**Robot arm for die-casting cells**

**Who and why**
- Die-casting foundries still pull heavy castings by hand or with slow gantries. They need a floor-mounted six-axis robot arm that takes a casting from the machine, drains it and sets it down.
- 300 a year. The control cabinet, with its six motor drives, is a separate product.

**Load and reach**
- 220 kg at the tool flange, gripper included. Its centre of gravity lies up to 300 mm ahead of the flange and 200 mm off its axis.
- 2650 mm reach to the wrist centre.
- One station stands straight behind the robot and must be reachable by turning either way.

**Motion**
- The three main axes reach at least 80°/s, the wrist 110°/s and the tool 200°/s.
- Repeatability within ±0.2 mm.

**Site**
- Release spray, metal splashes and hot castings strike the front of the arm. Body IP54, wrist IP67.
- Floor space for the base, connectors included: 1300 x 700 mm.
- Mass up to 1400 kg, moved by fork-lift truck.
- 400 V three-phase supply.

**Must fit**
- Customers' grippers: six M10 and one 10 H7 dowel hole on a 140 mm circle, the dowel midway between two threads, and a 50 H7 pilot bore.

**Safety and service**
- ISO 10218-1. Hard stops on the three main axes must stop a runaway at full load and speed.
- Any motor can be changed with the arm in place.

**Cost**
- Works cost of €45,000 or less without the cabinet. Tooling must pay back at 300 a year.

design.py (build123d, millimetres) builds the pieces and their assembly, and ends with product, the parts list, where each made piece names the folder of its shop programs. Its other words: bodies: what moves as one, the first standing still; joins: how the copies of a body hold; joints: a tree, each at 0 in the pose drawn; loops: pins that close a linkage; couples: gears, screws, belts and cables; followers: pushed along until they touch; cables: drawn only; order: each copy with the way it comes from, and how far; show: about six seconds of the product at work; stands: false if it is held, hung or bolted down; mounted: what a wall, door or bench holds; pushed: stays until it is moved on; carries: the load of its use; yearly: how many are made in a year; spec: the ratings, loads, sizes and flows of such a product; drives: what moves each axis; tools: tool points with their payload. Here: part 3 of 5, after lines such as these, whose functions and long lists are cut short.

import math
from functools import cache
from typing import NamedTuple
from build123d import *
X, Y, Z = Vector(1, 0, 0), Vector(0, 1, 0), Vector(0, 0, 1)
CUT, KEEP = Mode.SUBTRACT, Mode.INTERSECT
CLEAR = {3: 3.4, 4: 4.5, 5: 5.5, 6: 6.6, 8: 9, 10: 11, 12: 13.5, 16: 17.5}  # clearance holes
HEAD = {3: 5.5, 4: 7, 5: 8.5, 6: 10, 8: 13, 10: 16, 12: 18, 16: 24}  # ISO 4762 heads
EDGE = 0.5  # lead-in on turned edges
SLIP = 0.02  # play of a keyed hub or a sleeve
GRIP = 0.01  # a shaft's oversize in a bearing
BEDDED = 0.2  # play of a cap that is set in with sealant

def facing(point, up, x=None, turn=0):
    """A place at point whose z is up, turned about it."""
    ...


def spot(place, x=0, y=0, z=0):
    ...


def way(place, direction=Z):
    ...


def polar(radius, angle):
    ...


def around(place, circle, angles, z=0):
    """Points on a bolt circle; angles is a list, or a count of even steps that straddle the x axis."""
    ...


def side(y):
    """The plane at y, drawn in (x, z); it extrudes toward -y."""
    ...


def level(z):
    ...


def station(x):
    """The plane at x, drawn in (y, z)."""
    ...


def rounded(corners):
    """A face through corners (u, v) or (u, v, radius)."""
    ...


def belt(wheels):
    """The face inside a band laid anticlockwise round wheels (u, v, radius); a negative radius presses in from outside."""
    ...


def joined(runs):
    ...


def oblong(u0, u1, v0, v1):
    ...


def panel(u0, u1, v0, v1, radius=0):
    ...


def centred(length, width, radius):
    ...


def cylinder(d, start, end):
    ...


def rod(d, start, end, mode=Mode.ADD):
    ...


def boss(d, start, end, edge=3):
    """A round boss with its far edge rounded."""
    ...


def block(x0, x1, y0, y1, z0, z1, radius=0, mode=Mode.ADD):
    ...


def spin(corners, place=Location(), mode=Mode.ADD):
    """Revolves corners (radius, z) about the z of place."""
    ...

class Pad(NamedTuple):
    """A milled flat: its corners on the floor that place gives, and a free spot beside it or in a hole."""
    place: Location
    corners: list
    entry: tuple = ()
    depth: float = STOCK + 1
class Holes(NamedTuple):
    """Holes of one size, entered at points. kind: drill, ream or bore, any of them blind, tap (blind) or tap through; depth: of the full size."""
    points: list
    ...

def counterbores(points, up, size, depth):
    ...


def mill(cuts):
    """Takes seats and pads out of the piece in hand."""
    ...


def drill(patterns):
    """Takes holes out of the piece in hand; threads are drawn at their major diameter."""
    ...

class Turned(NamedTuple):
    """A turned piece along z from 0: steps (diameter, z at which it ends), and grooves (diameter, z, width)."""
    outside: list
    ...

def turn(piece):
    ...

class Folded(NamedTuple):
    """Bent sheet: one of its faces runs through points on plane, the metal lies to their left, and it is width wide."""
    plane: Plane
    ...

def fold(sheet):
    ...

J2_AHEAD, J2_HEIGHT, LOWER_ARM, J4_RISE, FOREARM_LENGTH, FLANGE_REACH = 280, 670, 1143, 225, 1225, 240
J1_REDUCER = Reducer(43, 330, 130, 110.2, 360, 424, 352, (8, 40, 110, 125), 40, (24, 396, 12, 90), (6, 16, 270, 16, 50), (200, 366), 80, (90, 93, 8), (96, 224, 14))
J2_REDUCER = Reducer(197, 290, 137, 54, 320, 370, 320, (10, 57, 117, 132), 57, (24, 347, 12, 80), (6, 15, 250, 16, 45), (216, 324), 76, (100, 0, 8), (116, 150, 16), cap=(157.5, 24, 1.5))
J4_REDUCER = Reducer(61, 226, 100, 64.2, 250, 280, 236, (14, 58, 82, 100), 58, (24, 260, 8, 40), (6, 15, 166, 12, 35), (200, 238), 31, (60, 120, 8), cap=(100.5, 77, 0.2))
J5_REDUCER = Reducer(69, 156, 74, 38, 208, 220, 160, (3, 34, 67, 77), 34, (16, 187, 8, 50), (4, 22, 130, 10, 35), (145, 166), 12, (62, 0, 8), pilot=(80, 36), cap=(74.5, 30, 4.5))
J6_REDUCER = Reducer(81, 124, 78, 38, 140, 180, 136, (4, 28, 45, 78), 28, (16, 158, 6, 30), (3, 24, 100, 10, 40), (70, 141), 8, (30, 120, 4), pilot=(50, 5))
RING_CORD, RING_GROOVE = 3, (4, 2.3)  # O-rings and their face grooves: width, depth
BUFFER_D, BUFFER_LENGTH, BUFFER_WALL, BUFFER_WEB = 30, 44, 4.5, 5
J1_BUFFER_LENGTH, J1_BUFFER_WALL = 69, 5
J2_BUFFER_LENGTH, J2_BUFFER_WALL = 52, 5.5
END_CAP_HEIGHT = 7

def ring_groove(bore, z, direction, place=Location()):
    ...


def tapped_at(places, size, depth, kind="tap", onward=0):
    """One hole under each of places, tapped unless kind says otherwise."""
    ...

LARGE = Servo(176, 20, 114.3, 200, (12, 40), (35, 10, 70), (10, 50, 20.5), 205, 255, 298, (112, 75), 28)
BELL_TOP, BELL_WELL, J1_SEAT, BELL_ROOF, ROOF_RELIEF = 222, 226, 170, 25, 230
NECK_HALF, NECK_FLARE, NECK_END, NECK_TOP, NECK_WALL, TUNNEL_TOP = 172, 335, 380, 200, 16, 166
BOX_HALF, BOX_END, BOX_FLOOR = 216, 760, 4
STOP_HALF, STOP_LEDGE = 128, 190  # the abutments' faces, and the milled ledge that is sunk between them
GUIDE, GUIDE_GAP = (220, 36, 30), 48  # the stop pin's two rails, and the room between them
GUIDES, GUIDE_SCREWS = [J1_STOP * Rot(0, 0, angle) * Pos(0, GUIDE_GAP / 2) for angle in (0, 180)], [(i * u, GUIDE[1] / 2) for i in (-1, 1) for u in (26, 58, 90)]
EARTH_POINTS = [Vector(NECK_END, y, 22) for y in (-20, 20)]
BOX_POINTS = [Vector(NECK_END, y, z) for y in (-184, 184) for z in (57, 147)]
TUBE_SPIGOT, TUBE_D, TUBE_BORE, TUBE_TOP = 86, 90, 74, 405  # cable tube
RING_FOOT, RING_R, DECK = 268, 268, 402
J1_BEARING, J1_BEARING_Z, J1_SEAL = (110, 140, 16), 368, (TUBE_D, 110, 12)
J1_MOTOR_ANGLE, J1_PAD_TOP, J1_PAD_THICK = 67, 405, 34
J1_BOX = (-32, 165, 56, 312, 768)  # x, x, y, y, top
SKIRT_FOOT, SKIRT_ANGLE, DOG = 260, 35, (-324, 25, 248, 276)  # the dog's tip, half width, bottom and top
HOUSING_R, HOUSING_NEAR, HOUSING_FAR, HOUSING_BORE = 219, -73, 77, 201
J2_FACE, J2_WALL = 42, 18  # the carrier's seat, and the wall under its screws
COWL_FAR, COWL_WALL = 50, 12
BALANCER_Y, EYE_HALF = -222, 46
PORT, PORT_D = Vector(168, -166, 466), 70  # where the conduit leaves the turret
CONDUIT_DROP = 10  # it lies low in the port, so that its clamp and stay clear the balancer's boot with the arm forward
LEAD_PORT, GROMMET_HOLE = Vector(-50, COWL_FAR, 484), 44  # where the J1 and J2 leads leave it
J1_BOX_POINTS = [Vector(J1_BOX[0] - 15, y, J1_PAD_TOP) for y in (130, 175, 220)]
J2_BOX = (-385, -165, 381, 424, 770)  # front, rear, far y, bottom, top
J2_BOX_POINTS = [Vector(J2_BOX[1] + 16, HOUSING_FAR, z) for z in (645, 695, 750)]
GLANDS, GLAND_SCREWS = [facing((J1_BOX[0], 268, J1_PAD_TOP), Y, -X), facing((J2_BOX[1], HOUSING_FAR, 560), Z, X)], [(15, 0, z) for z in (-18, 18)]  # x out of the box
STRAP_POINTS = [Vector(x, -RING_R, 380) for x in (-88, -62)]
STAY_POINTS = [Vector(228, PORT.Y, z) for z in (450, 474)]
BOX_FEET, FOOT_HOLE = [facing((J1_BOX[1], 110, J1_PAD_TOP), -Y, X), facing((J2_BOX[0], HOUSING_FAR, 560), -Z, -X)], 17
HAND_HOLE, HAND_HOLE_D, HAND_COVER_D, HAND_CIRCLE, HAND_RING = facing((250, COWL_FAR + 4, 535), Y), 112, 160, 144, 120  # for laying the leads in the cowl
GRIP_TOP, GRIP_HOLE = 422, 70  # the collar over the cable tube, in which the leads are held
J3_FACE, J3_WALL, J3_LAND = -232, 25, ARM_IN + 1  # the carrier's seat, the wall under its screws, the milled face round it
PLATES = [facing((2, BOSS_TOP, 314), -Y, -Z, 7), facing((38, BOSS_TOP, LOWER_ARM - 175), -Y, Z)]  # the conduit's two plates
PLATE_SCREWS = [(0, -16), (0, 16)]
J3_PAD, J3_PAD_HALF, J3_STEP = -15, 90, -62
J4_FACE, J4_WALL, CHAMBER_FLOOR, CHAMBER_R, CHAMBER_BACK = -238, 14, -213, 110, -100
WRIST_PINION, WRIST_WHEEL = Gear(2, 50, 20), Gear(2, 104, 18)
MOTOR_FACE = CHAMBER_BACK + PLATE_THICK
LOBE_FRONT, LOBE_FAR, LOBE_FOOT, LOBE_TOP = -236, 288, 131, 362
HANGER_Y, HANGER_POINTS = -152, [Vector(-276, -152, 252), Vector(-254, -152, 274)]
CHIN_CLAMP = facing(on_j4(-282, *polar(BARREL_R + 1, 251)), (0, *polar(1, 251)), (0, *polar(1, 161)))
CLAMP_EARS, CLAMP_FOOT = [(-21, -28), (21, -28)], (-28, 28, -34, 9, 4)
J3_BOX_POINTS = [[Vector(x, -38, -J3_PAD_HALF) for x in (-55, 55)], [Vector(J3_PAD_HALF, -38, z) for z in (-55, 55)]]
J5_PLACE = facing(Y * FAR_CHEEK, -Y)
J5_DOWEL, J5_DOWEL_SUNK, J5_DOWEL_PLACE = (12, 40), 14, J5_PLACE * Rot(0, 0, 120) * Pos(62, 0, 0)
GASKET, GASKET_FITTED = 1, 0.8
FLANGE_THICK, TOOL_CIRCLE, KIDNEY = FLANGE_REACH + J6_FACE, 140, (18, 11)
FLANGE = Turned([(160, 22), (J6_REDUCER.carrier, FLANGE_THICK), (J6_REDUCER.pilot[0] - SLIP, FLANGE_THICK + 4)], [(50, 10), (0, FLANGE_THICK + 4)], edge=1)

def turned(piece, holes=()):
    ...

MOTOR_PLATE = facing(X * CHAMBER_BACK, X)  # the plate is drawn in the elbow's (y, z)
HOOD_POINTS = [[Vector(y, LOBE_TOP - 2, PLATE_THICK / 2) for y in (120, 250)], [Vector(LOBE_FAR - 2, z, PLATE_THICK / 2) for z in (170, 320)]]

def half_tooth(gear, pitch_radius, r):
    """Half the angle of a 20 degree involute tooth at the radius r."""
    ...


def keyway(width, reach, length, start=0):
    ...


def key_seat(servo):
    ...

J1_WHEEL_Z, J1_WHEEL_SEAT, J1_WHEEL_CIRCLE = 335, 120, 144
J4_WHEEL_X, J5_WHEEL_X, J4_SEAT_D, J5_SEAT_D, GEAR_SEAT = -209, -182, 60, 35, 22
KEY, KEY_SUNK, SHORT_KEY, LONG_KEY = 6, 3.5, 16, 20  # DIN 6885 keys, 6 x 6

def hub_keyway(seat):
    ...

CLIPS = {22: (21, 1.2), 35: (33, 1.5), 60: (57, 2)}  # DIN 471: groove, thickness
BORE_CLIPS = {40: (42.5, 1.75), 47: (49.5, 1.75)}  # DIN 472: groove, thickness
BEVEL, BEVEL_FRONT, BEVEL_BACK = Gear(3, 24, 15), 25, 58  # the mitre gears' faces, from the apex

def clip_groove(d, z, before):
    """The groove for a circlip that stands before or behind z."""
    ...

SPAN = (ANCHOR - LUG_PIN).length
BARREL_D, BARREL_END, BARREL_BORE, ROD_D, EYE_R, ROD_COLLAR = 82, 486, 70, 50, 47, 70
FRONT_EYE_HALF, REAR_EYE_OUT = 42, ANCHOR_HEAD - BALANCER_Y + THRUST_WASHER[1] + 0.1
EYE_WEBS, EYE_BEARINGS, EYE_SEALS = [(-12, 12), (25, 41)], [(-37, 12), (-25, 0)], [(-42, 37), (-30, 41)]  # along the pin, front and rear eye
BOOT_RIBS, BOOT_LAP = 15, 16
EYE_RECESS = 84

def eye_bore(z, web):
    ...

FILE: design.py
def make_balancer_rod():
    with BuildPart() as plunger:
        collar = SPAN - ROD_COLLAR
        rod(BARREL_BORE - 0.1, Z * (BARREL_END - 90), Z * (BARREL_END - 60))  # guide piston
        rod(ROD_D, Z * (BARREL_END - 70), Z * SPAN)
        spin([(0, collar), (45, collar, 2), (45, collar + 10, 2), (37, collar + 10), (37, SPAN - 20), (0, SPAN - 20)])
        with BuildSketch(level(collar + 10)):  # the eye's lock nut
            RegularPolygon(39, 6, major_radius=False, rotation=30)
        extrude(amount=16)
        rod(2 * EYE_R, (-EYE_HALF, 0, SPAN), (EYE_HALF, 0, SPAN))
        eye_bore(SPAN, EYE_WEBS[1])
        rod(EYE_RECESS, (-60, 0, SPAN), (REAR_EYE_OUT, 0, SPAN), CUT)
        rod(34, Z * (BARREL_END - 90), Z * (collar - 20), CUT)  # more gas room
    return plunger.part


def make_balancer_boot():
    with BuildPart() as boot:
        start, end, bore, cuff = BARREL_END - BOOT_LAP, SPAN - ROD_COLLAR, BARREL_D / 2 + 0.3, 0.97 * ROD_D / 2
        step = (end - start - 8) / (2 * BOOT_RIBS)
        ribs = [(bore + (4 if k % 2 else 1.2), start + 4 + k * step) for k in range(2 * BOOT_RIBS + 1)]
        spin([(bore + 1.2, start), *ribs, (bore + 1.2, end), (cuff, end), (cuff, end - 7), (bore, end - 7), (bore, start)])
    return boot.part


# ---------------------------------------------------------------- stops
# The turret's dog pushes the pin along its rails, so that J1 turns a full 180 degrees each way before a buffer meets an abutment.
# The dog passes over the abutments, so it strikes 18 to 26 above the buffer's axis. In a runaway that lifts the heel of the pin's
# foot with 40 to 60 kN, and the M12 nearest to it on each rail bears 38 kN at most, of the 49 that it is proved to.
STOP_PLAY, STOP_FOOT, STOP_WIDTH = 0.2, (76, 8, 16), 30  # the foot: its length, and its reach and height under each rail
STOP_HEIGHT, BUFFER_HEIGHT = DOG[2] + 16 - STOP_LEDGE, DOG[2] - 3 - BUFFER_D / 2 - STOP_LEDGE
STOP_TRAVEL = STOP_HALF - STOP_WIDTH / 2 - J1_BUFFER_LENGTH
STOP_POST, STOP_CORNER, STOP_SOLE = (STOP_WIDTH, GUIDE_GAP - 2 * STOP_PLAY), 2, (STOP_FOOT[0], GUIDE_GAP + 2 * STOP_FOOT[1] - 2)
STOP_BUFFERS = [facing((i * STOP_WIDTH / 2, 0, BUFFER_HEIGHT), X * i) for i in (-1, 1)]
STOP_HOLES = tapped_at(STOP_BUFFERS[:1], 6, STOP_WIDTH, "tap through")
GUIDE_REBATE = Pad(facing(Z * STOP_FOOT[2], -Z), oblong(-GUIDE[0] / 2 - 8, GUIDE[0] / 2 + 8, -STOP_FOOT[1], 7), depth=STOP_FOOT[2])
GUIDE_SUNK = 13
GUIDE_CUTS = counterbores([Vector(*p, GUIDE[2] - GUIDE_SUNK) for p in GUIDE_SCREWS], Z, 12, GUIDE_SUNK)
GUIDE_HOLES = [Holes([Vector(*p, 0) for p in GUIDE_SCREWS], Z, CLEAR[12], GUIDE[2])]
BUFFER, J1_BUFFER, J2_BUFFER = (
    Turned([(BUFFER_D, length)], [(0, BUFFER_WEB), (BUFFER_D - 2 * wall, length)])
    for length, wall in [(BUFFER_LENGTH, BUFFER_WALL), (J1_BUFFER_LENGTH, J1_BUFFER_WALL), (J2_BUFFER_LENGTH, J2_BUFFER_WALL)]
)
BUFFER_HOLES = [Holes([Vector()], Z, CLEAR[6], BUFFER_WEB)]


def make_stop_guide():
    with BuildPart() as guide:
        Box(*GUIDE, align=(Align.CENTER, Align.MIN, Align.MIN))
        mill([GUIDE_REBATE, *GUIDE_CUTS])
        drill(GUIDE_HOLES)
    return guide.part


def make_stop_pin():
    with BuildPart() as pin:
        with BuildSketch():
            Rectangle(*STOP_SOLE)
        extrude(amount=STOP_FOOT[2] - STOP_PLAY)
        with BuildSketch():
            RectangleRounded(*STOP_POST, STOP_CORNER)
        extrude(amount=STOP_HEIGHT)
        drill(STOP_HOLES)
    return pin.part


def make_stop_buffer():
    return turned(BUFFER, BUFFER_HOLES)


def make_j1_stop_buffer():
    return turned(J1_BUFFER, BUFFER_HOLES)


def make_j2_stop_buffer():
    return turned(J2_BUFFER, BUFFER_HOLES)


# ---------------------------------------------------------------- boxes and brackets
SHEET, THICK_SHEET, BRACKET = 2, 3, 5
FOAM, FOAM_FITTED = 3, 2  # the strip between the rear box's tray and its lid
TRAY_HALF, TRAY_RIM = BOX_HALF - SHEET - FOAM_FITTED, NECK_TOP - SHEET - FOAM_FITTED
LID_POINTS = [[Vector(498, j * BOX_HALF, z) for z in (41, 163)] for j in (-1, 1)]
SOCKETS = [facing((BOX_END, y, 100), X, Z) for y in (-80, 80)]  # power and signal
# They differ in size and gender, so that neither plug enters the other: pins in a Han 24 B housing, and sockets in a Han 16 B
SOCKET_WINDOWS, SOCKET_SPANS, SOCKET_WIDTH, SOCKET_DEPTH = (112, 85), (130, 103), 36, 18
SOCKET_SCREWS = [[(i * span / 2, j * 16) for i in (-1, 1) for j in (-1, 1)] for span in SOCKET_SPANS]
SOCKET_FIXINGS = [socket * Pos(*p) for socket, points in zip(SOCKETS, SOCKET_SCREWS) for p in points]
MODULE_PITCH, POWER_MODULES = 14.7, [(1, 3, 4)] * 3 + [(2, 3, 2.5)] * 2 + [(3, 4, 1.6)]  # the columns, rows and diameter of each module's pins
SIGNAL_CONTACTS = (12, 6, 1.8)
SOCKET_BACK = GASKET_FITTED - SOCKET_DEPTH
TRAY_TOP = BOX_FLOOR + THICK_SHEET
BOARD, BOARD_SIZE, BOARD_THICK, BOARD_RAISE = Pos(560, 110, TRAY_TOP), (80, 50), 1.6, 10
BOARD_HOLES = [(i * (BOARD_SIZE[0] / 2 - 5), j * (BOARD_SIZE[1] / 2 - 5)) for i in (-1, 1) for j in (-1, 1)]
BATTERY, BATTERY_STUDS, BATTERY_FOOT = Pos(560, 175, TRAY_TOP), [(0, -24), (0, 24)], 3
INLET_HOLE, ENTRY_HOLE = 53, 72
GLAND, GLAND_SET_IN, GLAND_NOTCH = (80, 100), SHEET + 0.5, (64, 93)  # widths and heights; the plate laps the notch from inside
J1_GROMMET, J2_GROMMET = (gland * facing((-GLAND_SET_IN, 62, 0), X, up) for gland, up in zip(GLANDS, (Y, Z)))
COWL_GROMMET = facing(LEAD_PORT, Y, Z)
ENTRIES = [facing((NECK_END + THICK_SHEET, y, 100), X, Z) for y in (-56, 56)]  # power and signal leads leave the rear box
LEADS = [[12, 12, 12, 10, 10, 10], [8] * 6]  # diameters of the power and the signal leads, J1 to J6
LANE = 8  # of a lead from the middle of its grommet
ENTRY_LANES = [polar(20, angle) for angle in (270, 210, 330, 150, 30, 90)]
LID_STUD = facing((640, 170, NECK_TOP - SHEET), -Z, -X)  # the lid's earth
EAR_LENGTH, EAR_LIP = BOX_END - NECK_END - 2 * THICK_SHEET, 40  # the ears carry the tray's rear wall
REAR_POINTS = [Vector(BOX_END, y, z) for y in (-186, 186) for z in (57, 147)]
J2_SECTION = [(J2_BOX[1] - SHEET, J2_BOX[4]), (J2_BOX[0] + 17, J2_BOX[4]), (J2_BOX[0], J2_BOX[4] - 17), (J2_BOX[0], J2_BOX[3] + 92), (J2_BOX[0] + 94, J2_BOX[3]), (J2_BOX[1] - SHEET, J2_BOX[3])]
J2_SEAM = 1.5  # the front is a panel of its own, welded from inside
J2_PANELS = {"hood": J2_SECTION[:3], "front": [(J2_BOX[0], J2_SECTION[2][1] - J2_SEAM), (J2_BOX[0], J2_SECTION[3][1] + J2_SEAM)], "floor": J2_SECTION[3:]}
J3_BOX_Z, J3_BOX_LOW, J3_BOX_NEAR = (-J3_PAD_HALF - SHEET, 127), 85, J3_STEP + 2
J3_BOX_PLAN = [(-204, LOBE_FAR), (-204, 187), (-116, 156), (-116, J3_BOX_NEAR)]
J3_BOX_REAR = J3_PAD_HALF + SHEET
ELBOW_INLET = facing((J3_BOX_PLAN[2][0], 104, 52), -X)
HOOD_REAR, HOOD_FOOT = 142, 87
HOOD_SECTION = [(LOBE_FAR, HOOD_FOOT), (LOBE_FAR, LOBE_TOP), (50, LOBE_TOP), (-72, 294), (-72, 130)]
STRAP_Y, STRAP_CLAMP = -306, (-16, 452)
CLAMP_RISE, CONDUIT_D = 32, 44
TURRET_CLAMPS = [facing((STRAP_CLAMP[0], STRAP_Y, STRAP_CLAMP[1]), -Y), facing(PORT + Vector(CLAMP_RISE, -46, -CONDUIT_DROP), -X)]
PLATE_CLAMP = 72
ARM_CLAMPS = [place * Pos(PLATE_CLAMP, 0, BRACKET) for place in PLATES]
HANGER_TILT, HANGER_DROP = 32, 22
HANGER = Pos(HANGER_POINTS[0]) * Rot(0, -HANGER_TILT, 0)  # x along the hanger's foot
HANGER_CLAMP = HANGER * facing((52, -55, -HANGER_DROP), -Z, turn=20)
SHEETS = {
    "rear_box_tray": Folded(side(TRAY_HALF), [(NECK_END, TRAY_RIM), (NECK_END, BOX_FLOOR), (BOX_END, BOX_FLOOR), (BOX_END, TRAY_RIM)], 2 * TRAY_HALF, THICK_SHEET),
    "rear_box_lid": Folded(station(NECK_END), [(BOX_HALF, BOX_FLOOR), (BOX_HALF, NECK_TOP), (-BOX_HALF, NECK_TOP), (-BOX_HALF, BOX_FLOOR)], BOX_END - NECK_END),
    "rear_box_ear": Folded(level(-77), [(0, 54), (0, 0), (EAR_LENGTH, 0), (EAR_LENGTH, EAR_LIP)], 154, BRACKET),
    "box_foot": Folded(level(-25), [(0, 27), (0, 0), (27, 0)], 50, THICK_SHEET),
    "j1_box_top": Folded(side(J1_BOX[3] - SHEET), [(J1_BOX[1] - SHEET, J1_BOX[4]), (J1_BOX[0], J1_BOX[4]), (J1_BOX[0], J1_PAD_TOP + SHEET), (J1_BOX[0] - 25, J1_PAD_TOP + SHEET)], J1_BOX[3] - J1_BOX[2] - 2 * SHEET),
    "j1_box_wall": Folded(level(J1_PAD_TOP), [(J1_BOX[0], J1_BOX[2]), (J1_BOX[1], J1_BOX[2]), (J1_BOX[1], J1_BOX[3]), (J1_BOX[0], J1_BOX[3])], J1_BOX[4] - J1_PAD_TOP),
    "gland_plate": Folded(level(-GLAND[0] / 2), [(-GLAND_SET_IN - THICK_SHEET, GLAND[1]), (-GLAND_SET_IN - THICK_SHEET, 0), (25, 0)], GLAND[0], THICK_SHEET),
    **{f"j2_box_{name}": Folded(side(J2_BOX[2] - SHEET), points, J2_BOX[2] - SHEET - HOUSING_FAR) for name, points in J2_PANELS.items()},
    "j2_box_back": Folded(level(J2_BOX[3]), [(J2_BOX[1] + 27, HOUSING_FAR + SHEET), (J2_BOX[1], HOUSING_FAR + SHEET), (J2_BOX[1], J2_BOX[2]), (J2_BOX[0], J2_BOX[2])], J2_BOX[4] - J2_BOX[3]),
    "j3_box_front": Folded(level(J3_BOX_Z[0] + SHEET), [(J3_BOX_PLAN[0][0], LOBE_FAR - SHEET), *J3_BOX_PLAN[1:]], J3_BOX_Z[1] - J3_BOX_Z[0] - SHEET),
    "j3_box_back": Folded(level(J3_BOX_Z[0] + SHEET), [(J3_BOX_REAR, J3_BOX_NEAR), (J3_BOX_REAR, LOBE_FAR), J3_BOX_PLAN[0]], J3_BOX_Z[1] - J3_BOX_Z[0] - SHEET),
    "wrist_box_hood": Folded(station(CHAMBER_BACK + 1), HOOD_SECTION, HOOD_REAR - SHEET - CHAMBER_BACK - 1),
    "wrist_box_back": Folded(side(LOBE_FAR), [(J3_BOX_REAR + 2, HOOD_FOOT - SHEET), (HOOD_REAR, HOOD_FOOT - SHEET), (HOOD_REAR, LOBE_TOP)], LOBE_FAR - HOOD_SECTION[-1][0]),
    "turret_strap": Folded(station(-102), [(-RING_R, 369), (-RING_R, DECK + 5), (STRAP_Y + BRACKET, DECK + 5), (STRAP_Y + BRACKET, 482)], 124, BRACKET),
    "turret_stay": Folded(level(PORT.Z - CONDUIT_DROP - 26), [(242, PORT.Y), (PORT.X + CLAMP_RISE, PORT.Y), (PORT.X + CLAMP_RISE, PORT.Y - 78)], 62, BRACKET),
    "elbow_hanger": Folded(Plane(HANGER * station(-10).location), [(-76, -HANGER_DROP), (0, -HANGER_DROP), (0, 18)], 98, BRACKET),
}
EARS = [facing((NECK_END + THICK_SHEET, j * (BOX_HALF - SHEET), 102), -Z * j, X) for j in (-1, 1)]


def through(points, into, size, tapped=False, thickness=BRACKET):
    return Holes(points, into, size, thickness, "tap through") if tapped else Holes(points, into, CLEAR[size], thickness)


def clamp_threads(place):
    return through([spot(place, *p) for p in CLAMP_EARS], -way(place), 5, True)


SHEET_HOLES = {
    "rear_box_tray": [
        through(BOX_POINTS, X, 8),
        through(EARTH_POINTS, X, 6),
        through(REAR_POINTS, -X, 6),
        Holes([entry.position for entry in ENTRIES], -X, ENTRY_HOLE, THICK_SHEET),
        through([place.position for place in SOCKET_FIXINGS], -X, 4),
        through([spot(BOARD, *p) for p in BOARD_HOLES], -Z, 3, True, THICK_SHEET),
    ],
    "rear_box_lid": [through(points, Y * j, 5) for points, j in zip(LID_POINTS, (1, -1))],
    "rear_box_ear": [
        through([Vector(0, BOX_HALF - SHEET - BOX_POINTS[-1].Y, z) for z in (-45, 45)], X, 8),
        through([Vector(LID_POINTS[0][0].X - NECK_END - THICK_SHEET, 0, z) for z in (-61, 61)], Y, 5, True),
        through([Vector(EAR_LENGTH, BOX_HALF - SHEET - REAR_POINTS[-1].Y, z) for z in (-45, 45)], -X, 6, True),
    ],
    "box_foot": [through([X * FOOT_HOLE], Y, 6)],
    "gland_plate": [through([Vector(*p) for p in GLAND_SCREWS], Y, 6), Holes([(GLANDS[0].inverse() * J1_GROMMET).position], -X, GROMMET_HOLE, THICK_SHEET)],
    "j1_box_top": [through(J1_BOX_POINTS, Z, 6)],
    "j2_box_back": [through(J2_BOX_POINTS, Y, 6)],
    "j3_box_front": [
        Holes([ELBOW_INLET.position], X, INLET_HOLE, SHEET),
        Holes([Vector(J3_BOX_PLAN[0][0], 276, z) for z in (-48, 66)] + [Vector(J3_BOX_PLAN[2][0], y, -80) for y in (28, 88)], X, 9, SHEET),  # vents and drains
    ],
    "j3_box_back": [through(J3_BOX_POINTS[1], X, 5)],
    "wrist_box_hood": [through([spot(MOTOR_PLATE, *p) for p in points], into, 5) for points, into in zip(HOOD_POINTS, (Z, Y))],
    "turret_strap": [through(STRAP_POINTS, -Y, 6), clamp_threads(TURRET_CLAMPS[0])],
    "turret_stay": [through(STAY_POINTS, -Y, 6), clamp_threads(TURRET_CLAMPS[1])],
    "elbow_hanger": [through(HANGER_POINTS, -Y, 6), clamp_threads(HANGER_CLAMP)],
    "j3_box_floor": [through(J3_BOX_POINTS[0], -Z, 5)],
    "hand_hole_cover": [through(around(Location(), HAND_CIRCLE, 6), Z, 6)],
    "conduit_plate": [through([Vector(*p) for p in PLATE_SCREWS], Z, 6), clamp_threads(Pos(PLATE_CLAMP, 0, BRACKET))],
}


def bent(name):
    fold(SHEETS[name])
    if name in SHEET_HOLES:
        drill(SHEET_HOLES[name])


def make_rear_box_tray():
    with BuildPart() as tray:
        bent("rear_box_tray")
        for socket, window in zip(SOCKETS, SOCKET_WINDOWS):
            extrude(socket * centred(window, SOCKET_WIDTH, 3), -THICK_SHEET, mode=CUT)
    return tray.part


def make_rear_box_lid():
    with BuildPart() as lid:
        bent("rear_box_lid")
    return lid.part


def make_rear_box_ear():
    with BuildPart() as ear:
        bent("rear_box_ear")
        extrude(side(BRACKET) * panel(145, EAR_LENGTH - 40, -45, 45, 20), BRACKET, mode=CUT)
    return ear.part


def make_box_foot():
    with BuildPart() as foot:
        bent("box_foot")
    return foot.part


def make_gland_plate():
    with BuildPart() as plate:
        bent("gland_plate")
        for z in (-GLAND[0] / 2, GLAND_NOTCH[0] / 2 - 2):  # its foot passes through the notch
            block(-10, 30, -1, 3 * THICK_SHEET, z, z + (GLAND[0] - GLAND_NOTCH[0]) / 2 + 2, mode=CUT)
    return plate.part


def gland_notch(gland):
    extrude(gland * (station(-SHEET - 1) * panel(-10, GLAND_NOTCH[1], -GLAND_NOTCH[0] / 2, GLAND_NOTCH[0] / 2, 4)), 40, mode=CUT)


def make_j1_box_top():
    with BuildPart() as top:
        bent("j1_box_top")
        gland_notch(GLANDS[0])
        block(J1_BOX[0] - 30, J1_BOX[0] + 5, GLANDS[0].position.Y, J1_BOX[3], 0, J1_PAD_TOP + 3 * SHEET, mode=CUT)  # no flange beyond the notch
    return top.part


def make_j1_box_wall():
    with BuildPart() as wall:
        bent("j1_box_wall")
    return wall.part


def j2_panel(name):
    with BuildPart() as sheet:
        bent(f"j2_box_{name}")
        block(J2_BOX[1] - 5, J2_BOX[1], J2_BOX[2] - 5, J2_BOX[2], 0, 1000, mode=CUT)  # clear of the back's bend
    return sheet.part


def make_j2_box_hood():
    return j2_panel("hood")


def make_j2_box_front():
    return j2_panel("front")


def make_j2_box_floor():
    return j2_panel("floor")


def make_j2_box_back():
    with BuildPart() as back:
        bent("j2_box_back")
        extrude(side(400) * rounded([(0, J2_BOX[4]), *J2_SECTION[1:-1], (0, J2_BOX[3])]), 400, mode=KEEP)
        gland_notch(GLANDS[1])
    return back.part


def make_j3_box_front():
    with BuildPart() as front:
        bent("j3_box_front")
        block(-300, 0, -100, 210, J3_BOX_LOW, 200, mode=CUT)
        block(-300, 0, -100, 60, J3_BOX_LOW - 13, 200, mode=CUT)
        extrude(ELBOW_INLET * panel(-CONDUIT_D / 2 - 1, CONDUIT_D / 2 + 1, -50, 0), -SHEET, mode=CUT)  # the box drops off the conduit once the split grommet is out
    return front.part


def make_j3_box_back():
    with BuildPart() as back:
        bent("j3_box_back")
        block(J3_BOX_REAR - 12, 200, -100, 400, J3_BOX_LOW, 200, mode=CUT)
    return back.part


def make_j3_box_floor():
    with BuildPart() as floor:
        extrude(level(J3_BOX_Z[0]) * rounded([(J3_BOX_REAR, J3_BOX_NEAR), (J3_BOX_REAR, LOBE_FAR, 4), *J3_BOX_PLAN]), SHEET)
        drill(SHEET_HOLES["j3_box_floor"])
    return floor.part


def make_wrist_box_hood():
    with BuildPart() as hood:
        bent("wrist_box_hood")
        block(-200, MOTOR_FACE + 1, -100, 62, 0, 400, mode=CUT)
        block(HOOD_REAR - 5, HOOD_REAR, 250, 300, 0, HOOD_FOOT + 3, mode=CUT)  # clear of the back's bend
        block(-200, J3_BOX_REAR - 11, 250, 300, 0, J3_BOX_Z[1] + 1, mode=CUT)
    return hood.part


def make_wrist_box_back():
    with BuildPart() as back:
        bent("wrist_box_back")
        extrude(station(0) * rounded([(LOBE_FAR, 0), *HOOD_SECTION[1:-1], (HOOD_SECTION[-1][0], 0)]), 200, mode=KEEP)
    return back.part


def make_turret_strap():
    with BuildPart() as strap:
        bent("turret_strap")
        block(-48, 40, -RING_R - 14, -200, 300, 500, mode=CUT)
        extrude(side(STRAP_Y + 14) * rounded([(-120, 380), (-80, 380), (-80, 418), (-56, 440), (-56, 500), (-120, 500)]), 20, mode=CUT)
    return strap.part


def make_turret_stay():
    with BuildPart() as stay:
        bent("turret_stay")
    return stay.part


def make_elbow_hanger():
    with BuildPart() as hanger:
        bent("elbow_hanger")
        extrude(HANGER * (level(-30) * rounded([(-11, -16), (-11, -80), (16, -80), (16, -30)])), 30, mode=CUT)
        extrude(HANGER * (level(-30) * rounded([(46, 1), (46, -14), (89, -24), (89, 1)])), 60, mode=CUT)
    return hanger.part


def make_conduit_plate():
    with BuildPart() as plate:
        extrude(panel(-20, PLATE_CLAMP + 36, -34, 34, 4), BRACKET)
        drill(SHEET_HOLES["conduit_plate"])
    return plate.part


def make_hand_hole_cover():
    with BuildPart() as cover:
        with BuildSketch():
            Circle(HAND_COVER_D / 2)
        extrude(amount=THICK_SHEET)
        drill(SHEET_HOLES["hand_hole_cover"])
    return cover.part


def make_battery_board():
    with BuildPart() as board:
        with BuildSketch():
            Rectangle(*BOARD_SIZE)
            with Locations(*BOARD_HOLES):
                Circle(1.6, mode=CUT)
        extrude(amount=BOARD_THICK)
    return board.part


# ---------------------------------------------------------------- bought parts
def rib(reducer):
    """Where the case's pin ring stands between the carrier's two main bearings: radius, z, z."""
    return reducer.carrier / 2 - 5, reducer.length * 0.42, reducer.length * 0.7


def grease_way(reducer, length):
    return Holes([reducer.outlet(Location())], Z, reducer.grease_way[2], length)


def make_reducer_case(reducer, threads=()):
    with BuildPart() as case:
        z0, z1, z2, z3 = reducer.steps
        r, (inner, low, high) = reducer.carrier / 2 + 0.1, rib(reducer)
        nose, flange, spigot = reducer.nose / 2, reducer.flange / 2, reducer.spigot / 2
        spin([(r, z0), (nose, z0), (nose, z1), (flange, z1), (flange, z2), (spigot, z2), (spigot, z3 - 1), (spigot - 1, z3), (r, z3), (r, high), (inner, high), (inner, low), (r, low)])
        if reducer.cap:
            z, bore, ring = reducer.cap
            hub, rim, foot = bore / 2, min(r + 3, spigot - 1), min(z, z3) - 1
            spin([(hub, z - ring), (hub + 3, z - ring), (hub + 3, z), (r, z), (r, foot), (rim, foot), (rim, z + 2.5), (hub, z + 2.5)])
            drill([grease_way(reducer, z + 3)])
        ring_groove(reducer.rings[1], z2, -1)
        points, size = reducer.case_points(Location(), 0), reducer.case_screws[2]
        drill([Holes(points, Z, CLEAR[size], z2), Holes(points, Z, HEAD[size] + 1, reducer.heads), *threads])
    return case.part


def carrier_threads(reducer, wall):
    size, length = reducer.carrier_screws[3:]
    return Holes(reducer.carrier_points(Location()), Z, size, length - wall + 3, "tap")


def make_reducer_carrier(reducer, wall, dowels=()):
    with BuildPart() as carrier:
        r, (inner, low, high) = reducer.carrier / 2, rib(reducer)
        spin([(0, 0), (r - 1, 0), (r, 1), (r, low - 0.1), (inner - 0.1, low - 0.1), (inner - 0.1, high + 0.1), (r, high + 0.1), (r, reducer.length), (0, reducer.length)])
        rod(reducer.bore, Z * 0, Z * reducer.length, CUT)
        if reducer.pilot:
            rod(reducer.pilot[0], Z * 0, Z * reducer.pilot[1], CUT)
        ring_groove(reducer.rings[0], 0, 1)
        drill([carrier_threads(reducer, wall), grease_way(reducer, reducer.length), *dowels])
        if reducer.spur:  # three spur gears on their crankshafts; their teeth aren't drawn
            d, circle, width = reducer.spur
            cranks = around(Location(), circle, [0, 120, 240], 0 if reducer.sunk else reducer.length)
            if reducer.sunk:
                add([cylinder(d + 4, p, p + Z * (width + 4)) for p in cranks], mode=CUT)
            for p in cranks:
                rod(26, p + Z * (1 if reducer.sunk else -1), p + Z * (width + 4))
                rod(d, p + Z * 2, p + Z * (width + 2))
    return carrier.part

J5_DOWEL_HOLES = [Holes([(J5_PLACE.inverse() * J5_DOWEL_PLACE).position], Z, J5_DOWEL[0] + SLIP, J5_DOWEL_SUNK + 2)]
INPUT_SOCKET, INPUT_WEB = LARGE.shaft[2] - LARGE.shaft[1] + 1, 6
# The input gears reach from the motor shaft's shoulder through the crankshaft gears
J2_INPUT = HOUSING_FAR - LARGE.shaft[1] - J2_FACE + J2_REDUCER.length + J2_REDUCER.spur[2] + 2
J3_INPUT = J3_PAD - LARGE.shaft[1] - J3_FACE - 2


def make_input_gear(reducer, length):
    with BuildPart() as gear:
        tip = reducer.spur[1] - reducer.spur[0] - 1
        rod(52, Z * 0, Z * (INPUT_SOCKET + INPUT_WEB))
        rod(tip, Z * INPUT_SOCKET, Z * length)
        rod(LARGE.shaft[0] + SLIP, Z * 0, Z * INPUT_SOCKET, CUT)
        keyway(*key_seat(LARGE), INPUT_SOCKET)
        rod(CLEAR[8], Z * 0, Z * length, CUT)
        rod(15, Z * (INPUT_SOCKET + INPUT_WEB), Z * length, CUT)
    return gear.part


def make_wrist_input_gear(length):
    with BuildPart() as gear:
        turn(Turned([(J5_REDUCER.bore - 1, length)], [(GEAR_SEAT, length)]))
        keyway(*hub_keyway(GEAR_SEAT), length)
    return gear.part


CENTRE_GEAR_Z = J1_SEAT + J1_REDUCER.length - 30
CENTRE_GEAR_THREADS = Holes(around(Location(), J1_WHEEL_CIRCLE, 8, J1_WHEEL_Z), -Z, 8, 15, "tap through")


def make_j1_centre_gear():
    with BuildPart() as gear:
        top, teeth_r = J1_SEAT + J1_REDUCER.length + 0.1, (J1_REDUCER.spur[1] - J1_REDUCER.spur[0] - 1) / 2
        inner, journal, seat, end = TUBE_D / 2 + 4, J1_BEARING[0] / 2, J1_WHEEL_SEAT / 2 - SLIP / 2, J1_BEARING_Z + J1_BEARING[2]
        spin([(inner, CENTRE_GEAR_Z), (journal, CENTRE_GEAR_Z), (journal, top), (teeth_r, top), (teeth_r, J1_WHEEL_Z - 15), (83, J1_WHEEL_Z - 15), (83, J1_WHEEL_Z), (seat, J1_WHEEL_Z), (seat, J1_BEARING_Z), (journal + GRIP / 2, J1_BEARING_Z), (journal + GRIP / 2, end), (inner, end)])
        drill([CENTRE_GEAR_THREADS])
    return gear.part


def make_j4_centre_gear():
    """Along the elbow's x, measured from J3."""
    with BuildPart() as gear:
        front, r, back = J4_FACE - J4_REDUCER.length, J4_REDUCER.bore / 2 - 0.1, J4_WHEEL_X + WRIST_WHEEL.width
        spin([(23.5, front - 6), (r + 6, front - 6), (r + 6, front - 0.1), (r, front - 0.1), (r, J4_FACE + 0.1), (r + 2, J4_FACE + 0.1), (r + 2, J4_WHEEL_X), (J4_SEAT_D / 2 - SLIP / 2, J4_WHEEL_X), (J4_SEAT_D / 2 - SLIP / 2, back + 5), (23.5, back + 5)])
        groove, z, width = clip_groove(J4_SEAT_D, back, False)
        spin([(groove / 2, z), (40, z), (40, z + width), (groove / 2, z + width)], mode=CUT)
        block(26, J4_SEAT_D / 2 + KEY - KEY_SUNK, -KEY / 2, KEY / 2, J4_WHEEL_X + 1, back - 1)
    return gear.part


def rotor_room(servo, play):
    rod(servo.square * 0.55 + 10 * play, Z * (-servo.flange - 12 + play), Z * (25 - servo.stator - play), CUT if play else Mode.ADD)
    rod(servo.shaft[0] + 7 + play, Z * (servo.shaft[1] + play), Z * (-servo.stator), CUT if play else Mode.ADD)
    rod(16 + play, Z * -servo.stator, Z * (-servo.brake - 20 - 10 * play), CUT if play else Mode.ADD)


def make_stator(servo):
    with BuildPart() as stator:
        with BuildSketch():
            RectangleRounded(servo.square, servo.square, servo.square * 0.1)
        extrude(amount=-servo.flange)
        with BuildSketch():
            RegularPolygon(servo.square / 2 - 1, 8, major_radius=False, rotation=22.5)
        extrude(amount=-servo.stator)
        rod(servo.spigot, Z * -1, Z * 4)
        rod(36, servo.power() - X * 40, servo.power())
        rotor_room(servo, 0.1)
        ring_groove(servo.ring, 0, -1)
        drill([Holes(servo.points(Location()), -Z, CLEAR[servo.screw[0]], servo.flange)])
    return stator.part


def make_brake(servo):
    with BuildPart() as brake:
        rod(servo.square * 0.9, Z * -servo.stator, Z * -servo.brake)
        rotor_room(servo, 0.1)
    return brake.part


def make_encoder(servo):
    with BuildPart() as encoder:
        boss(servo.square * 0.62, Z * -servo.brake, Z * -servo.encoder, 5)
        rod(22, servo.signal() - X * 25, servo.signal())
        rotor_room(servo, 0.1)
    return encoder.part


def shaft_thread(servo):
    return Holes([Z * servo.shaft[2]], -Z, 8, 19, "tap")


def make_rotor(servo):
    with BuildPart() as rotor:
        d, shoulder, end = servo.shaft
        width, length, reach = servo.key
        rotor_room(servo, 0)
        rod(d - SLIP, Z * 0, Z * end)
        block(d / 2 - 3, reach, -width / 2, width / 2, end - 4 - length, end - 4)
        drill([shaft_thread(servo)])
    return rotor.part


def make_mitre_gear(bore, turn=0):
    """Apex at the origin, hub toward +z, a tooth turn degrees from the keyway. Its spiral teeth are drawn straight."""
    r, cone, hub = BEVEL.radius, BEVEL.radius * math.sqrt(2), bore / 2 + 9
    rise, toe = BEVEL.module / math.sqrt(2), 1 - BEVEL.width / cone
    # The teeth at the heel are those of a spur gear as large as the back cone, and shrink toward the apex
    flank = [(cone + k * BEVEL.module, 180 * r / cone / BEVEL.teeth - half_tooth(BEVEL, cone, cone + k * BEVEL.module)) for k in (-1.2, 0, 1.2)]
    gap = joined([[Vector(*polar(at, s * angle)) - X * cone for at, angle in flank[::s]] for s in (1, -1)])
    heel = Plane((r, 0, r), x_dir=X - Z, z_dir=X + Z) * gap.outer_wire()
    with BuildPart() as gear:
        spin([(bore / 2, BEVEL_FRONT), (2 * r * toe - BEVEL_FRONT, BEVEL_FRONT), ((r + rise) * toe, (r - rise) * toe), (r + rise, r - rise), (r - 5, r + 5), (hub, r + 5), (hub, BEVEL_BACK), (bore / 2, BEVEL_BACK)])
        tool = Solid.make_loft([heel.transform_geometry(Matrix([[k, 0, 0, 0], [0, k, 0, 0], [0, 0, k, 0]])) for k in (0.6, 1.1)], True)
        add([Rot(0, 0, turn + (k + 0.5) * 360 / BEVEL.teeth) * tool for k in range(BEVEL.teeth)], mode=CUT)
        keyway(*hub_keyway(bore), BEVEL_BACK)
    return gear.part


def make_ring(size, outer):
    bore, outside, width = size
    split = (bore + 0.32 * (outside - bore)) / 2
    with BuildPart() as ring:
        near, far, play = (split + 0.05, outside / 2, 0) if outer else (split, bore / 2, 0.05)
        edge, race = math.copysign(EDGE, near - far), [(near, width / 3 - play), (near - 1, width / 3 - play), (near - 1, width * 2 / 3 + play), (near, width * 2 / 3 + play)]
        spin([(far, EDGE), (far + edge, 0), (near, 0), *race, (near, width), (far + edge, width), (far, width - EDGE)])
    return ring.part


def make_needle_bearing(size):
    """Its ring stands a little over its size until it is pressed in."""
    return turned(Turned([(size[1] + 0.08, size[2])], [(size[0] + SLIP, size[2])], edge=0.2))


def make_lip_seal(size):
    """Its back at z = 0, its open side toward the grease. Drawn unfitted: its skin is a little over its bore, and its lip under its shaft."""
    section = (size[1] - size[0]) / 2
    skin, squeeze, root = min(2, section / 3), min(0.5, section / 10), min(3, section / 2)
    shaft, outside, width = size[0] / 2 - squeeze, size[1] / 2 + 0.15, size[2]
    with BuildPart() as seal:
        spin([(outside, 0), (outside, width), (outside - skin, width), (outside - skin, skin), (shaft + root, skin), (shaft + root, 0.8 * width), (shaft, 0.7 * width), (shaft + 2 * squeeze, 0)])
    return seal.part


def make_end_cap(bore):
    return turned(Turned([(bore + 0.3, END_CAP_HEIGHT)], [(0, 2), (bore - 4, END_CAP_HEIGHT)]))


def make_grease_nipple():
    with BuildPart() as nipple:
        with BuildSketch():
            RegularPolygon(3.5, 6, major_radius=False)
        extrude(amount=3)
        rod(6, Z * 0, Z * -6)
        spin([(0, 1), (1, 1), (2.5, 3), (0, 3)], mode=CUT)
    return nipple.part


def make_face_seal():
    with BuildPart() as seal:
        r, width = J6_REDUCER.carrier / 2 - 1.3, FLANGE_THICK - FLANGE.outside[0][1]
        spin([(r, 0), (84, 0, 2), (84, width + 0.2), (81, width + 0.2), (r + 9, width - 3), (r, width - 3)])
    return seal.part


def make_o_ring(bore):
    with BuildPart() as ring:
        Torus((bore + RING_CORD) / 2, RING_CORD / 2)
    return ring.part


def make_circlip(inner, outer, thickness):
    with BuildPart() as clip:
        with BuildSketch():
            Circle(outer / 2)
            Circle(inner / 2, mode=CUT)
            Rectangle(outer, inner / 6, align=(Align.MAX, Align.CENTER), mode=CUT)
        extrude(amount=thickness)
    return clip.part


def make_bore_clip(d):
    return make_circlip(d - 6, *BORE_CLIPS[d])


def make_shaft_clip(d):
    return make_circlip(CLIPS[d][0], d * 1.08 + 3, CLIPS[d][1])


def make_key(length):
    with BuildPart() as key:
        with BuildSketch():
            SlotOverall(length, KEY)
        extrude(amount=KEY)
    return key.part


@cache
def make_screw(size, length, button=False):
    """ISO 4762 cap screw or ISO 7380 button screw, the underside of the head at z = 0."""
    r, head, high = size / 2, size * 0.875 if button else HEAD[size] / 2, size * (0.55 if button else 1)
    crown = [(head, 0.15 * high), (0.72 * head, 0.8 * high, size / 2), (0.42 * head, high)] if button else [(head, 0.9 * high), (head - 0.1 * high, high)]
    with BuildPart() as screw:
        spin([(0, -length), (r - 0.6, -length), (r, 0.6 - length), (r, 0), (head, 0), *crown, (0, high)])
        with BuildSketch(level(high)):
            RegularPolygon(size * (0.3 if button else 0.4), 6, major_radius=False)
        extrude(amount=-0.55 * high, mode=CUT)
    return screw.part


def make_set_screw(size, length):
    with BuildPart() as screw:
        spin([(0, -length), (size / 2 - 1, -length), (size / 2, 1 - length), (size / 2, 0), (0, 0)])
        with BuildSketch():
            RegularPolygon(size / 4, 6, major_radius=False)
        extrude(amount=-size * 0.4, mode=CUT)
    return screw.part


END_WASHER = 3


def make_washer(outside, thickness=END_WASHER, bore=8.4):
    return turned(Turned([(outside, thickness)], [(bore, thickness)], edge=0))


NUTS = {4: (7, 3.2, 5), 6: (10, 5.2, 7)}  # ISO 10511: across flats, height of the hexagon, height


def make_lock_nut(size):
    flats, hexagon, height = NUTS[size]
    with BuildPart() as nut:
        with BuildSketch():
            RegularPolygon(flats / 2, 6, major_radius=False)
        extrude(amount=hexagon)
        rod(0.9 * flats, Z * 0, Z * height)
        rod(size, Z * 0, Z * height, CUT)
    return nut.part


STUD, LUG_PALM, LUG_END = (7.5, 1, 10), 1.7, (18, 0, 2.75)  # the weld stud's foot, its height, its tip; where a ring terminal's wire leaves


def make_weld_stud():
    return turned(Turned([STUD[:2], (6, STUD[2])], edge=0.2))


def make_ring_terminal():
    with BuildPart() as terminal:
        extrude(belt([(0, 0, 5), (9, 0, 3)]), LUG_PALM)
        rod(5.5, Vector(LUG_END) - X * 10, LUG_END)
        rod(3.8, Vector(LUG_END) - X * 8, LUG_END, CUT)
        rod(6.4, Z * 0, Z * LUG_PALM, CUT)
    return terminal.part


def make_foam_strip():
    tray, grown = SHEETS["rear_box_tray"], TRAY_HALF + FOAM
    with BuildPart() as strip:
        fold(tray._replace(plane=side(grown), points=[(x, z + FOAM * (z == TRAY_RIM)) for x, z in tray.points], width=2 * grown))
        extrude(station(NECK_END) * panel(-grown, grown, -20, TRAY_RIM + FOAM, FOAM), BOX_END - NECK_END, mode=KEEP)
        block(0, 2 * BOX_END, -TRAY_HALF, TRAY_HALF, 0, TRAY_RIM, mode=CUT)
    return strip.part


def make_dowel():
    return turned(Turned([(8, 24)], edge=0.8))


def make_relieved_dowel():
    """Its shank is at the top of its r6 tolerance; its head bears on two lands, toward +y and -y."""
    d, head = J5_DOWEL[0], J5_DOWEL_SUNK + 1
    with BuildPart() as dowel:
        turn(Turned([(d - SLIP, head), (d + 0.034, J5_DOWEL[1])], edge=0.8))
        for i in (-1, 1):
            extrude(rounded([(i * d / 8, -d / 2), (i * d, -d / 2), (i * d, d / 2), (i * d / 8, d / 2), (i * d / 3, 0)]), head, mode=CUT)
        drill([Holes([Z * J5_DOWEL[1]], -Z, 6, 16)])
    return dowel.part


def make_standoff():
    with BuildPart() as standoff:
        with BuildSketch():
            RegularPolygon(2.75, 6, major_radius=False)
        extrude(amount=BOARD_RAISE)
        rod(3, Z * 0, Z * -THICK_SHEET)
        rod(3, Z * 3, Z * BOARD_RAISE, CUT)
    return standoff.part


def make_battery():
    with BuildPart() as battery:
        block(-12, 12, -31, 31, 0, BATTERY_FOOT)
        block(-32, 32, -15, 15, 0, 30, 3)
        drill([Holes([Vector(*p) for p in BATTERY_STUDS], Z, STUD[0] + 0.3, BATTERY_FOOT)])
    return battery.part


def make_socket_gasket(signal):
    with BuildPart() as gasket:
        extrude(centred(SOCKET_SPANS[signal] + 10, 43, 4), GASKET)
        extrude(centred(SOCKET_WINDOWS[signal] - 2, SOCKET_WIDTH - 1, 3), GASKET, mode=CUT)
        drill([through([Vector(*p) for p in SOCKET_SCREWS[signal]], Z, 4)])
    return gasket.part


def make_socket(signal):
    span, window, floor, mouth = SOCKET_SPANS[signal], SOCKET_WINDOWS[signal], 14, 28
    with BuildPart() as socket:
        extrude(centred(span + 10, 43, 4), 4)
        extrude(centred(span - 10, 43, 5), mouth)
        extrude(centred(window - 4, SOCKET_WIDTH - 2, 3), -SOCKET_DEPTH)
        extrude(level(floor) * centred(window, SOCKET_WIDTH - 1, 3), mouth - floor, mode=CUT)
        if signal:
            extrude(level(floor) * centred(window - 18, 30, 2), mouth - floor - 2)
            with BuildSketch(level(mouth)):
                with GridLocations(5, 4.6, *SIGNAL_CONTACTS[:2]):
                    Circle(SIGNAL_CONTACTS[2] / 2)
            extrude(amount=floor - mouth + 2, mode=CUT)
        else:
            with BuildSketch(level(floor)):
                for k, (columns, rows, d) in enumerate(POWER_MODULES):
                    with Locations((MODULE_PITCH * (k - (len(POWER_MODULES) - 1) / 2), 0)), GridLocations(13 / columns, 28 / rows, columns, rows):
                        Circle(d / 2)
            extrude(amount=mouth - floor - 4)
        drill([through([Vector(*p) for p in SOCKET_SCREWS[signal]], Z, 4, thickness=4)])
    return socket.part


GROMMETS = {  # hole, wall, and what each lane (u, v, diameter) grips
    "Conduit grommet": (INLET_HOLE, SHEET, [(0, 0, CONDUIT_D + 0.1)]),
    "Box grommet": (GROMMET_HOLE, THICK_SHEET, [(u, 0, leads[0]) for u, leads in zip((-LANE, LANE), LEADS)]),
    "Cowl grommet": (GROMMET_HOLE, COWL_WALL, [(u, v, leads[0]) for u, leads in zip((-LANE, LANE), LEADS) for v in (-LANE, LANE)]),
    **{f"{name} entry": (ENTRY_HOLE, THICK_SHEET, [(*p, d) for p, d in zip(ENTRY_LANES, leads)]) for name, leads in zip(("Power", "Signal"), LEADS)},
}


def make_grommet(hole, wall, lanes):
    with BuildPart() as grommet:
        r = hole / 2 + (-BEDDED if wall == COWL_WALL else 0.2)  # tight in sheet; a cast hole is too rough for that, and takes sealant
        spin([(0, 3), (r + 4, 3, 1), (r + 4, 0), (r, 0), (r, -wall), (r + 2, -wall), (r, -wall - 3), (0, -wall - 3)])
        for u, v, d in lanes:
            rod(d, (u, v, 3), (u, v, -wall - 3), CUT)
    return grommet.part


def make_conduit_clamp():
    """It is hinged, and has a rib that holds the conduit; neither is drawn"""
    with BuildPart() as clamp:
        extrude(panel(*CLAMP_FOOT), 4)
        block(-14, 14, -16, 16, 0, 16)
        spin([(20, -15), (29, -15, 1), (29, -5), (27.5, -5), (27.5, 5), (29, 5), (29, 15, 1), (20, 15)], facing(Z * CLAMP_RISE, X))
        rod(CONDUIT_D + 0.1, (-16, 0, CLAMP_RISE), (16, 0, CLAMP_RISE), CUT)
        drill([through([Vector(*p) for p in CLAMP_EARS], Z, 5, thickness=4)])
    return clamp.part


def straight(place, start, end):
    return spot(place, z=start), spot(place, z=end)


def through_clamp(place, start, end):
    return spot(place, start, 0, CLAMP_RISE), spot(place, end, 0, CLAMP_RISE)


def headed(stretches):
    """(point, heading) along a route: two points together are a straight stretch, one alone lies on a curve."""
    points = [Vector(p) for stretch in stretches for p in stretch]
    ways = [(b - a).normalized() for a, b in zip(points, points[1:])]
    curved = iter((a + b).normalized() for a, b in zip([ways[0], *ways], [*ways, ways[-1]]))
    fixed = [(Vector(stretch[-1]) - Vector(stretch[0])) for stretch in stretches for _ in stretch]
    return [(p, line.normalized() if line.length else heading) for p, heading, line in zip(points, curved, fixed)]


def along(stretches, step):
    """Planes square to a route, about step apart and with no twist between them."""
    stops = headed(stretches)
    route = Wire([Edge.make_spline([a, b], [u, v]) for (a, u), (b, v) in zip(stops, stops[1:])])
    count, across, planes = round(route.length / step), stops[0][1].cross(X + Y + Z), []
    for k in range(count + 1):
        heading = route.tangent_at(k / count)
        across = heading.cross(across).cross(heading).normalized()
        planes.append(Plane(route.position_at(k / count), across, heading))
    return planes


WEAR_BALLS = [facing((15, -422, 18), (-0.3, 0, 0.95)), facing((46, -394, LOWER_ARM + 34), (-0.2, 0.05, 1))]
CONDUIT_BORE, CONDUIT_RIB = 37, 8
# The conduit is one length, fast in every clamp. It flexes from clamp to clamp across J2 and J3, with 640 and 580 of length
# where the worst poses take 555 and 480. Here it is three stretches that stay with their links, and two loops
CONDUITS = {
    "turret": [through_clamp(TURRET_CLAMPS[1], 160, -18), [(118, -286, 454)], through_clamp(TURRET_CLAMPS[0], 18, -30)],
    "lower arm": [straight(WEAR_BALLS[0], -22, 24), through_clamp(ARM_CLAMPS[0], 18, -18), through_clamp(ARM_CLAMPS[1], -18, 18), straight(WEAR_BALLS[1], -24, 22)],
    "elbow": [through_clamp(HANGER_CLAMP, 30, -18), [(-306, -166, 142)], through_clamp(CHIN_CLAMP, 18, -18), [(-280, 40, 46)], [(-226, 102, 54)], straight(ELBOW_INLET, 30, -8)],
}


def make_conduit(link):
    planes = along(CONDUITS[link], CONDUIT_RIB / 2)
    with BuildPart() as conduit:
        add(Solid.make_loft([Wire.make_circle(CONDUIT_D / 2 - 2 * (k % 2), plane) for k, plane in enumerate(planes)], True))
        add(Solid.make_loft([Wire.make_circle(CONDUIT_BORE / 2, plane) for plane in [*planes[:-1:2], planes[-1]]], True), mode=CUT)
    return conduit.part


def make_wear_ball():
    """Two halves that grip the conduit's ribs, drawn as one"""
    with BuildPart() as ball:
        Sphere(30)
        rod(CONDUIT_D + 0.1, Z * -40, Z * 40, CUT)
    return ball.part


GRIP_HEIGHT, BUSH_BORE = 14, 68
TUBE_LANES = [[polar(25, 60 * axis + 30 * signal + 135) for axis in range(1, 7)] for signal in (0, 1)]


def make_cable_grip():
    """The underside of its rim at z = 0."""
    with BuildPart() as grip:
        r = GRIP_HOLE / 2 + 0.4
        spin([(0, 3), (r + 2, 3, 1), (r + 2, 0), (r, 0), (r, 2 - GRIP_HEIGHT), (r - 2, -GRIP_HEIGHT), (0, -GRIP_HEIGHT)])
        for lanes, leads in zip(TUBE_LANES, LEADS):
            for lane, d in zip(lanes, leads):
                rod(d, (*lane, 3), (*lane, -GRIP_HEIGHT), CUT)
    return grip.part


def make_edge_bush():
    with BuildPart() as bush:
        r = TUBE_BORE / 2 + 0.04
        spin([(BUSH_BORE / 2, 12), (BUSH_BORE / 2, -6, 5), (r + 5, -6, 1), (r + 5, 0), (r, 0), (r, 11), (r - 1, 12)])
    return bush.part


# ---------------------------------------------------------------- fitting together
COPIES, JOINS, JOINTS, COUPLES = {}, [], [], []
WORLD = Location()
SCREWS = {}  # piece: what is bought


def triple(vector):
    return [round(v, 4) + 0.0 for v in Vector(vector)]


def fit(piece, body, *places):
    """Places copies of a piece on a body, and gives their names."""
    copies = COPIES.setdefault(piece, [])
    new = [(f"{piece}-{len(copies) + k + 1}", body, place) for k, place in enumerate(places)]
    copies += new
    return [name for name, _, _ in new]


def where(piece):
    return [place for _, _, place in COPIES[piece]]


def put(names, side_from=None, travel=100, then=None):
    """A step of the assembly; then: a second move on the way out."""
    if then:
        return [{"put": names, "path": [triple(side_from * travel), triple(then)]}]
    return [{"put": names, "from": triple(side_from), "travel": travel} if side_from else {"put": names}]


def group(name, steps, side_from, travel):
    return [{"group": name, "steps": steps}, *put([f"@{name}"], side_from, travel)]


def join(how, first, *others):
    JOINS.extend([first[0], name, how] for names in others for name in names)
    return first


def hinge(name, on, place, **more):
    """A hinge about the z of place; the body that it moves has its name unless moves says otherwise."""
    JOINTS.append({"name": name, "type": "hinge", "on": on, "moves": name, "at": triple(place.position), "axis": triple(way(place)), **more})


def couple(follows, drive, ratio, first, second, unit=False):
    COUPLES.append({"follows": follows, "drive": drive, "ratio": ratio, "between": [first[0], second[0]], **({"unit": True} if unit else {})})


def screws(size, length, body, frame, points, up, button=False, then=None, room=20):
    """Screws whose heads bear on points of frame and look along up. All screws and plugs go in with sealing thread locker."""
    piece = f"{'Button screw' if button else 'Screw'} M{size}x{length}"
    SCREWS[piece] = f"{'ISO7380' if button else 'ISO4762'} M{size}x{length}"
    return put(fit(piece, body, *(frame * facing(p, up) for p in points)), way(frame, up), length + room, then)


def plugs(body, frame, places, piece="Grease plug"):
    return [step for place in places for step in put(fit(piece, body, frame * place), way(frame * place), 30)]


def grommet_in(wall, piece, body, place):
    return put(join("press", fit(piece, body, place), [wall]), way(place), 20)


def buffer(body, place, piece="Stop buffer", length=BUFFER_LENGTH):
    return [*put(fit(piece, body, place), way(place), 15), *screws(6, 12, body, place, [Z * BUFFER_WEB], Z, True, room=length - 12)]


def o_ring(bore, body, place, opens):
    """An O-ring in the groove of a face at place that opens along its z (1) or against it (-1)."""
    return put(fit(f"O-ring {bore}", body, place * Pos(0, 0, -opens * RING_GROOVE[1] / 2)), way(place) * opens, 150)


def bearing(number, inner_body, outer_body, place):
    return fit(f"Bearing {number} inner", inner_body, place), fit(f"Bearing {number} outer", outer_body, place)


def key(length, body, shaft_place, d, z):
    place = shaft_place * facing((d / 2 - KEY_SUNK, 0, z), X, Z)
    return put(fit(f"Key 6x6x{length}", body, place), way(place), 20)


def clip(d, body, place, z, before):
    """A circlip that stands before or behind z; it is opened and goes on along the shaft."""
    return put(fit(f"Circlip {d}", body, place * Pos(0, 0, z - CLIPS[d][1] if before else z)), way(place) * (-1 if before else 1), 20)


def reducer_unit(axis, reducer, place, case_body, carrier_body, inside=()):
    """A reducer with its two O-rings, ready to fit."""
    parts = fit(f"{axis} reducer case", case_body, place) + fit(f"{axis} reducer carrier", carrier_body, place) + list(inside)
    return [*put(parts), *o_ring(reducer.rings[0], carrier_body, place, -1), *o_ring(reducer.rings[1], case_body, place * Pos(0, 0, reducer.steps[2]), 1)]


def case_screws(reducer, body, place):
    return screws(*reducer.case_screws[2:], body, place, reducer.case_points(WORLD, reducer.heads), -Z)


def carrier_screws(reducer, body, place, wall):
    return screws(*reducer.carrier_screws[3:], body, place, reducer.carrier_points(WORLD, -wall), -Z)


MOTORS = {}  # axis: its stator and its rotor


def motor(axis, servo, body, place, turned_to, on_shaft, travel, runs_in=None):
    """A servo motor with its O-ring and what goes on its shaft, fitted and screwed down.

    turned_to: the place of its rotor; runs_in: the body whose bearing locates the shaft, if that is another."""
    size = "Large" if servo is LARGE else "Small"
    fixed = [name for part in ("stator", "brake", "encoder") for name in fit(f"{size} motor {part}", body, place)]
    rotor = fit(f"{size} motor rotor", f"{axis} rotor", turned_to)
    MOTORS[axis] = [fixed[0], rotor[0]]
    hinge(f"{axis} rotor", runs_in or body, place)
    steps = [*put(fixed + rotor), *o_ring(servo.ring, body, place, 1), *on_shaft]
    return [*group(f"{axis} motor", steps, -way(place), travel), *screws(*servo.screw, body, place, servo.points(WORLD, -servo.flange), -Z)]


def end_screw(axis, rotor_place, z, washer=None):
    """The screw, with or without a washer, that draws a gear onto a motor's shaft at z."""
    steps = put(fit(f"End washer {washer}", f"{axis} rotor", rotor_place * Pos(0, 0, z)), way(rotor_place), 120) if washer else []
    return steps + screws(8, 20 if washer else 25, f"{axis} rotor", rotor_place, [Z * (z + END_WASHER * bool(washer))], Z)


def keyed_to(rotor_place, z):
    """The place of a pinion that ends at z of a rotor, its keyway over the key."""
    return rotor_place * facing(Z * z, -Z)
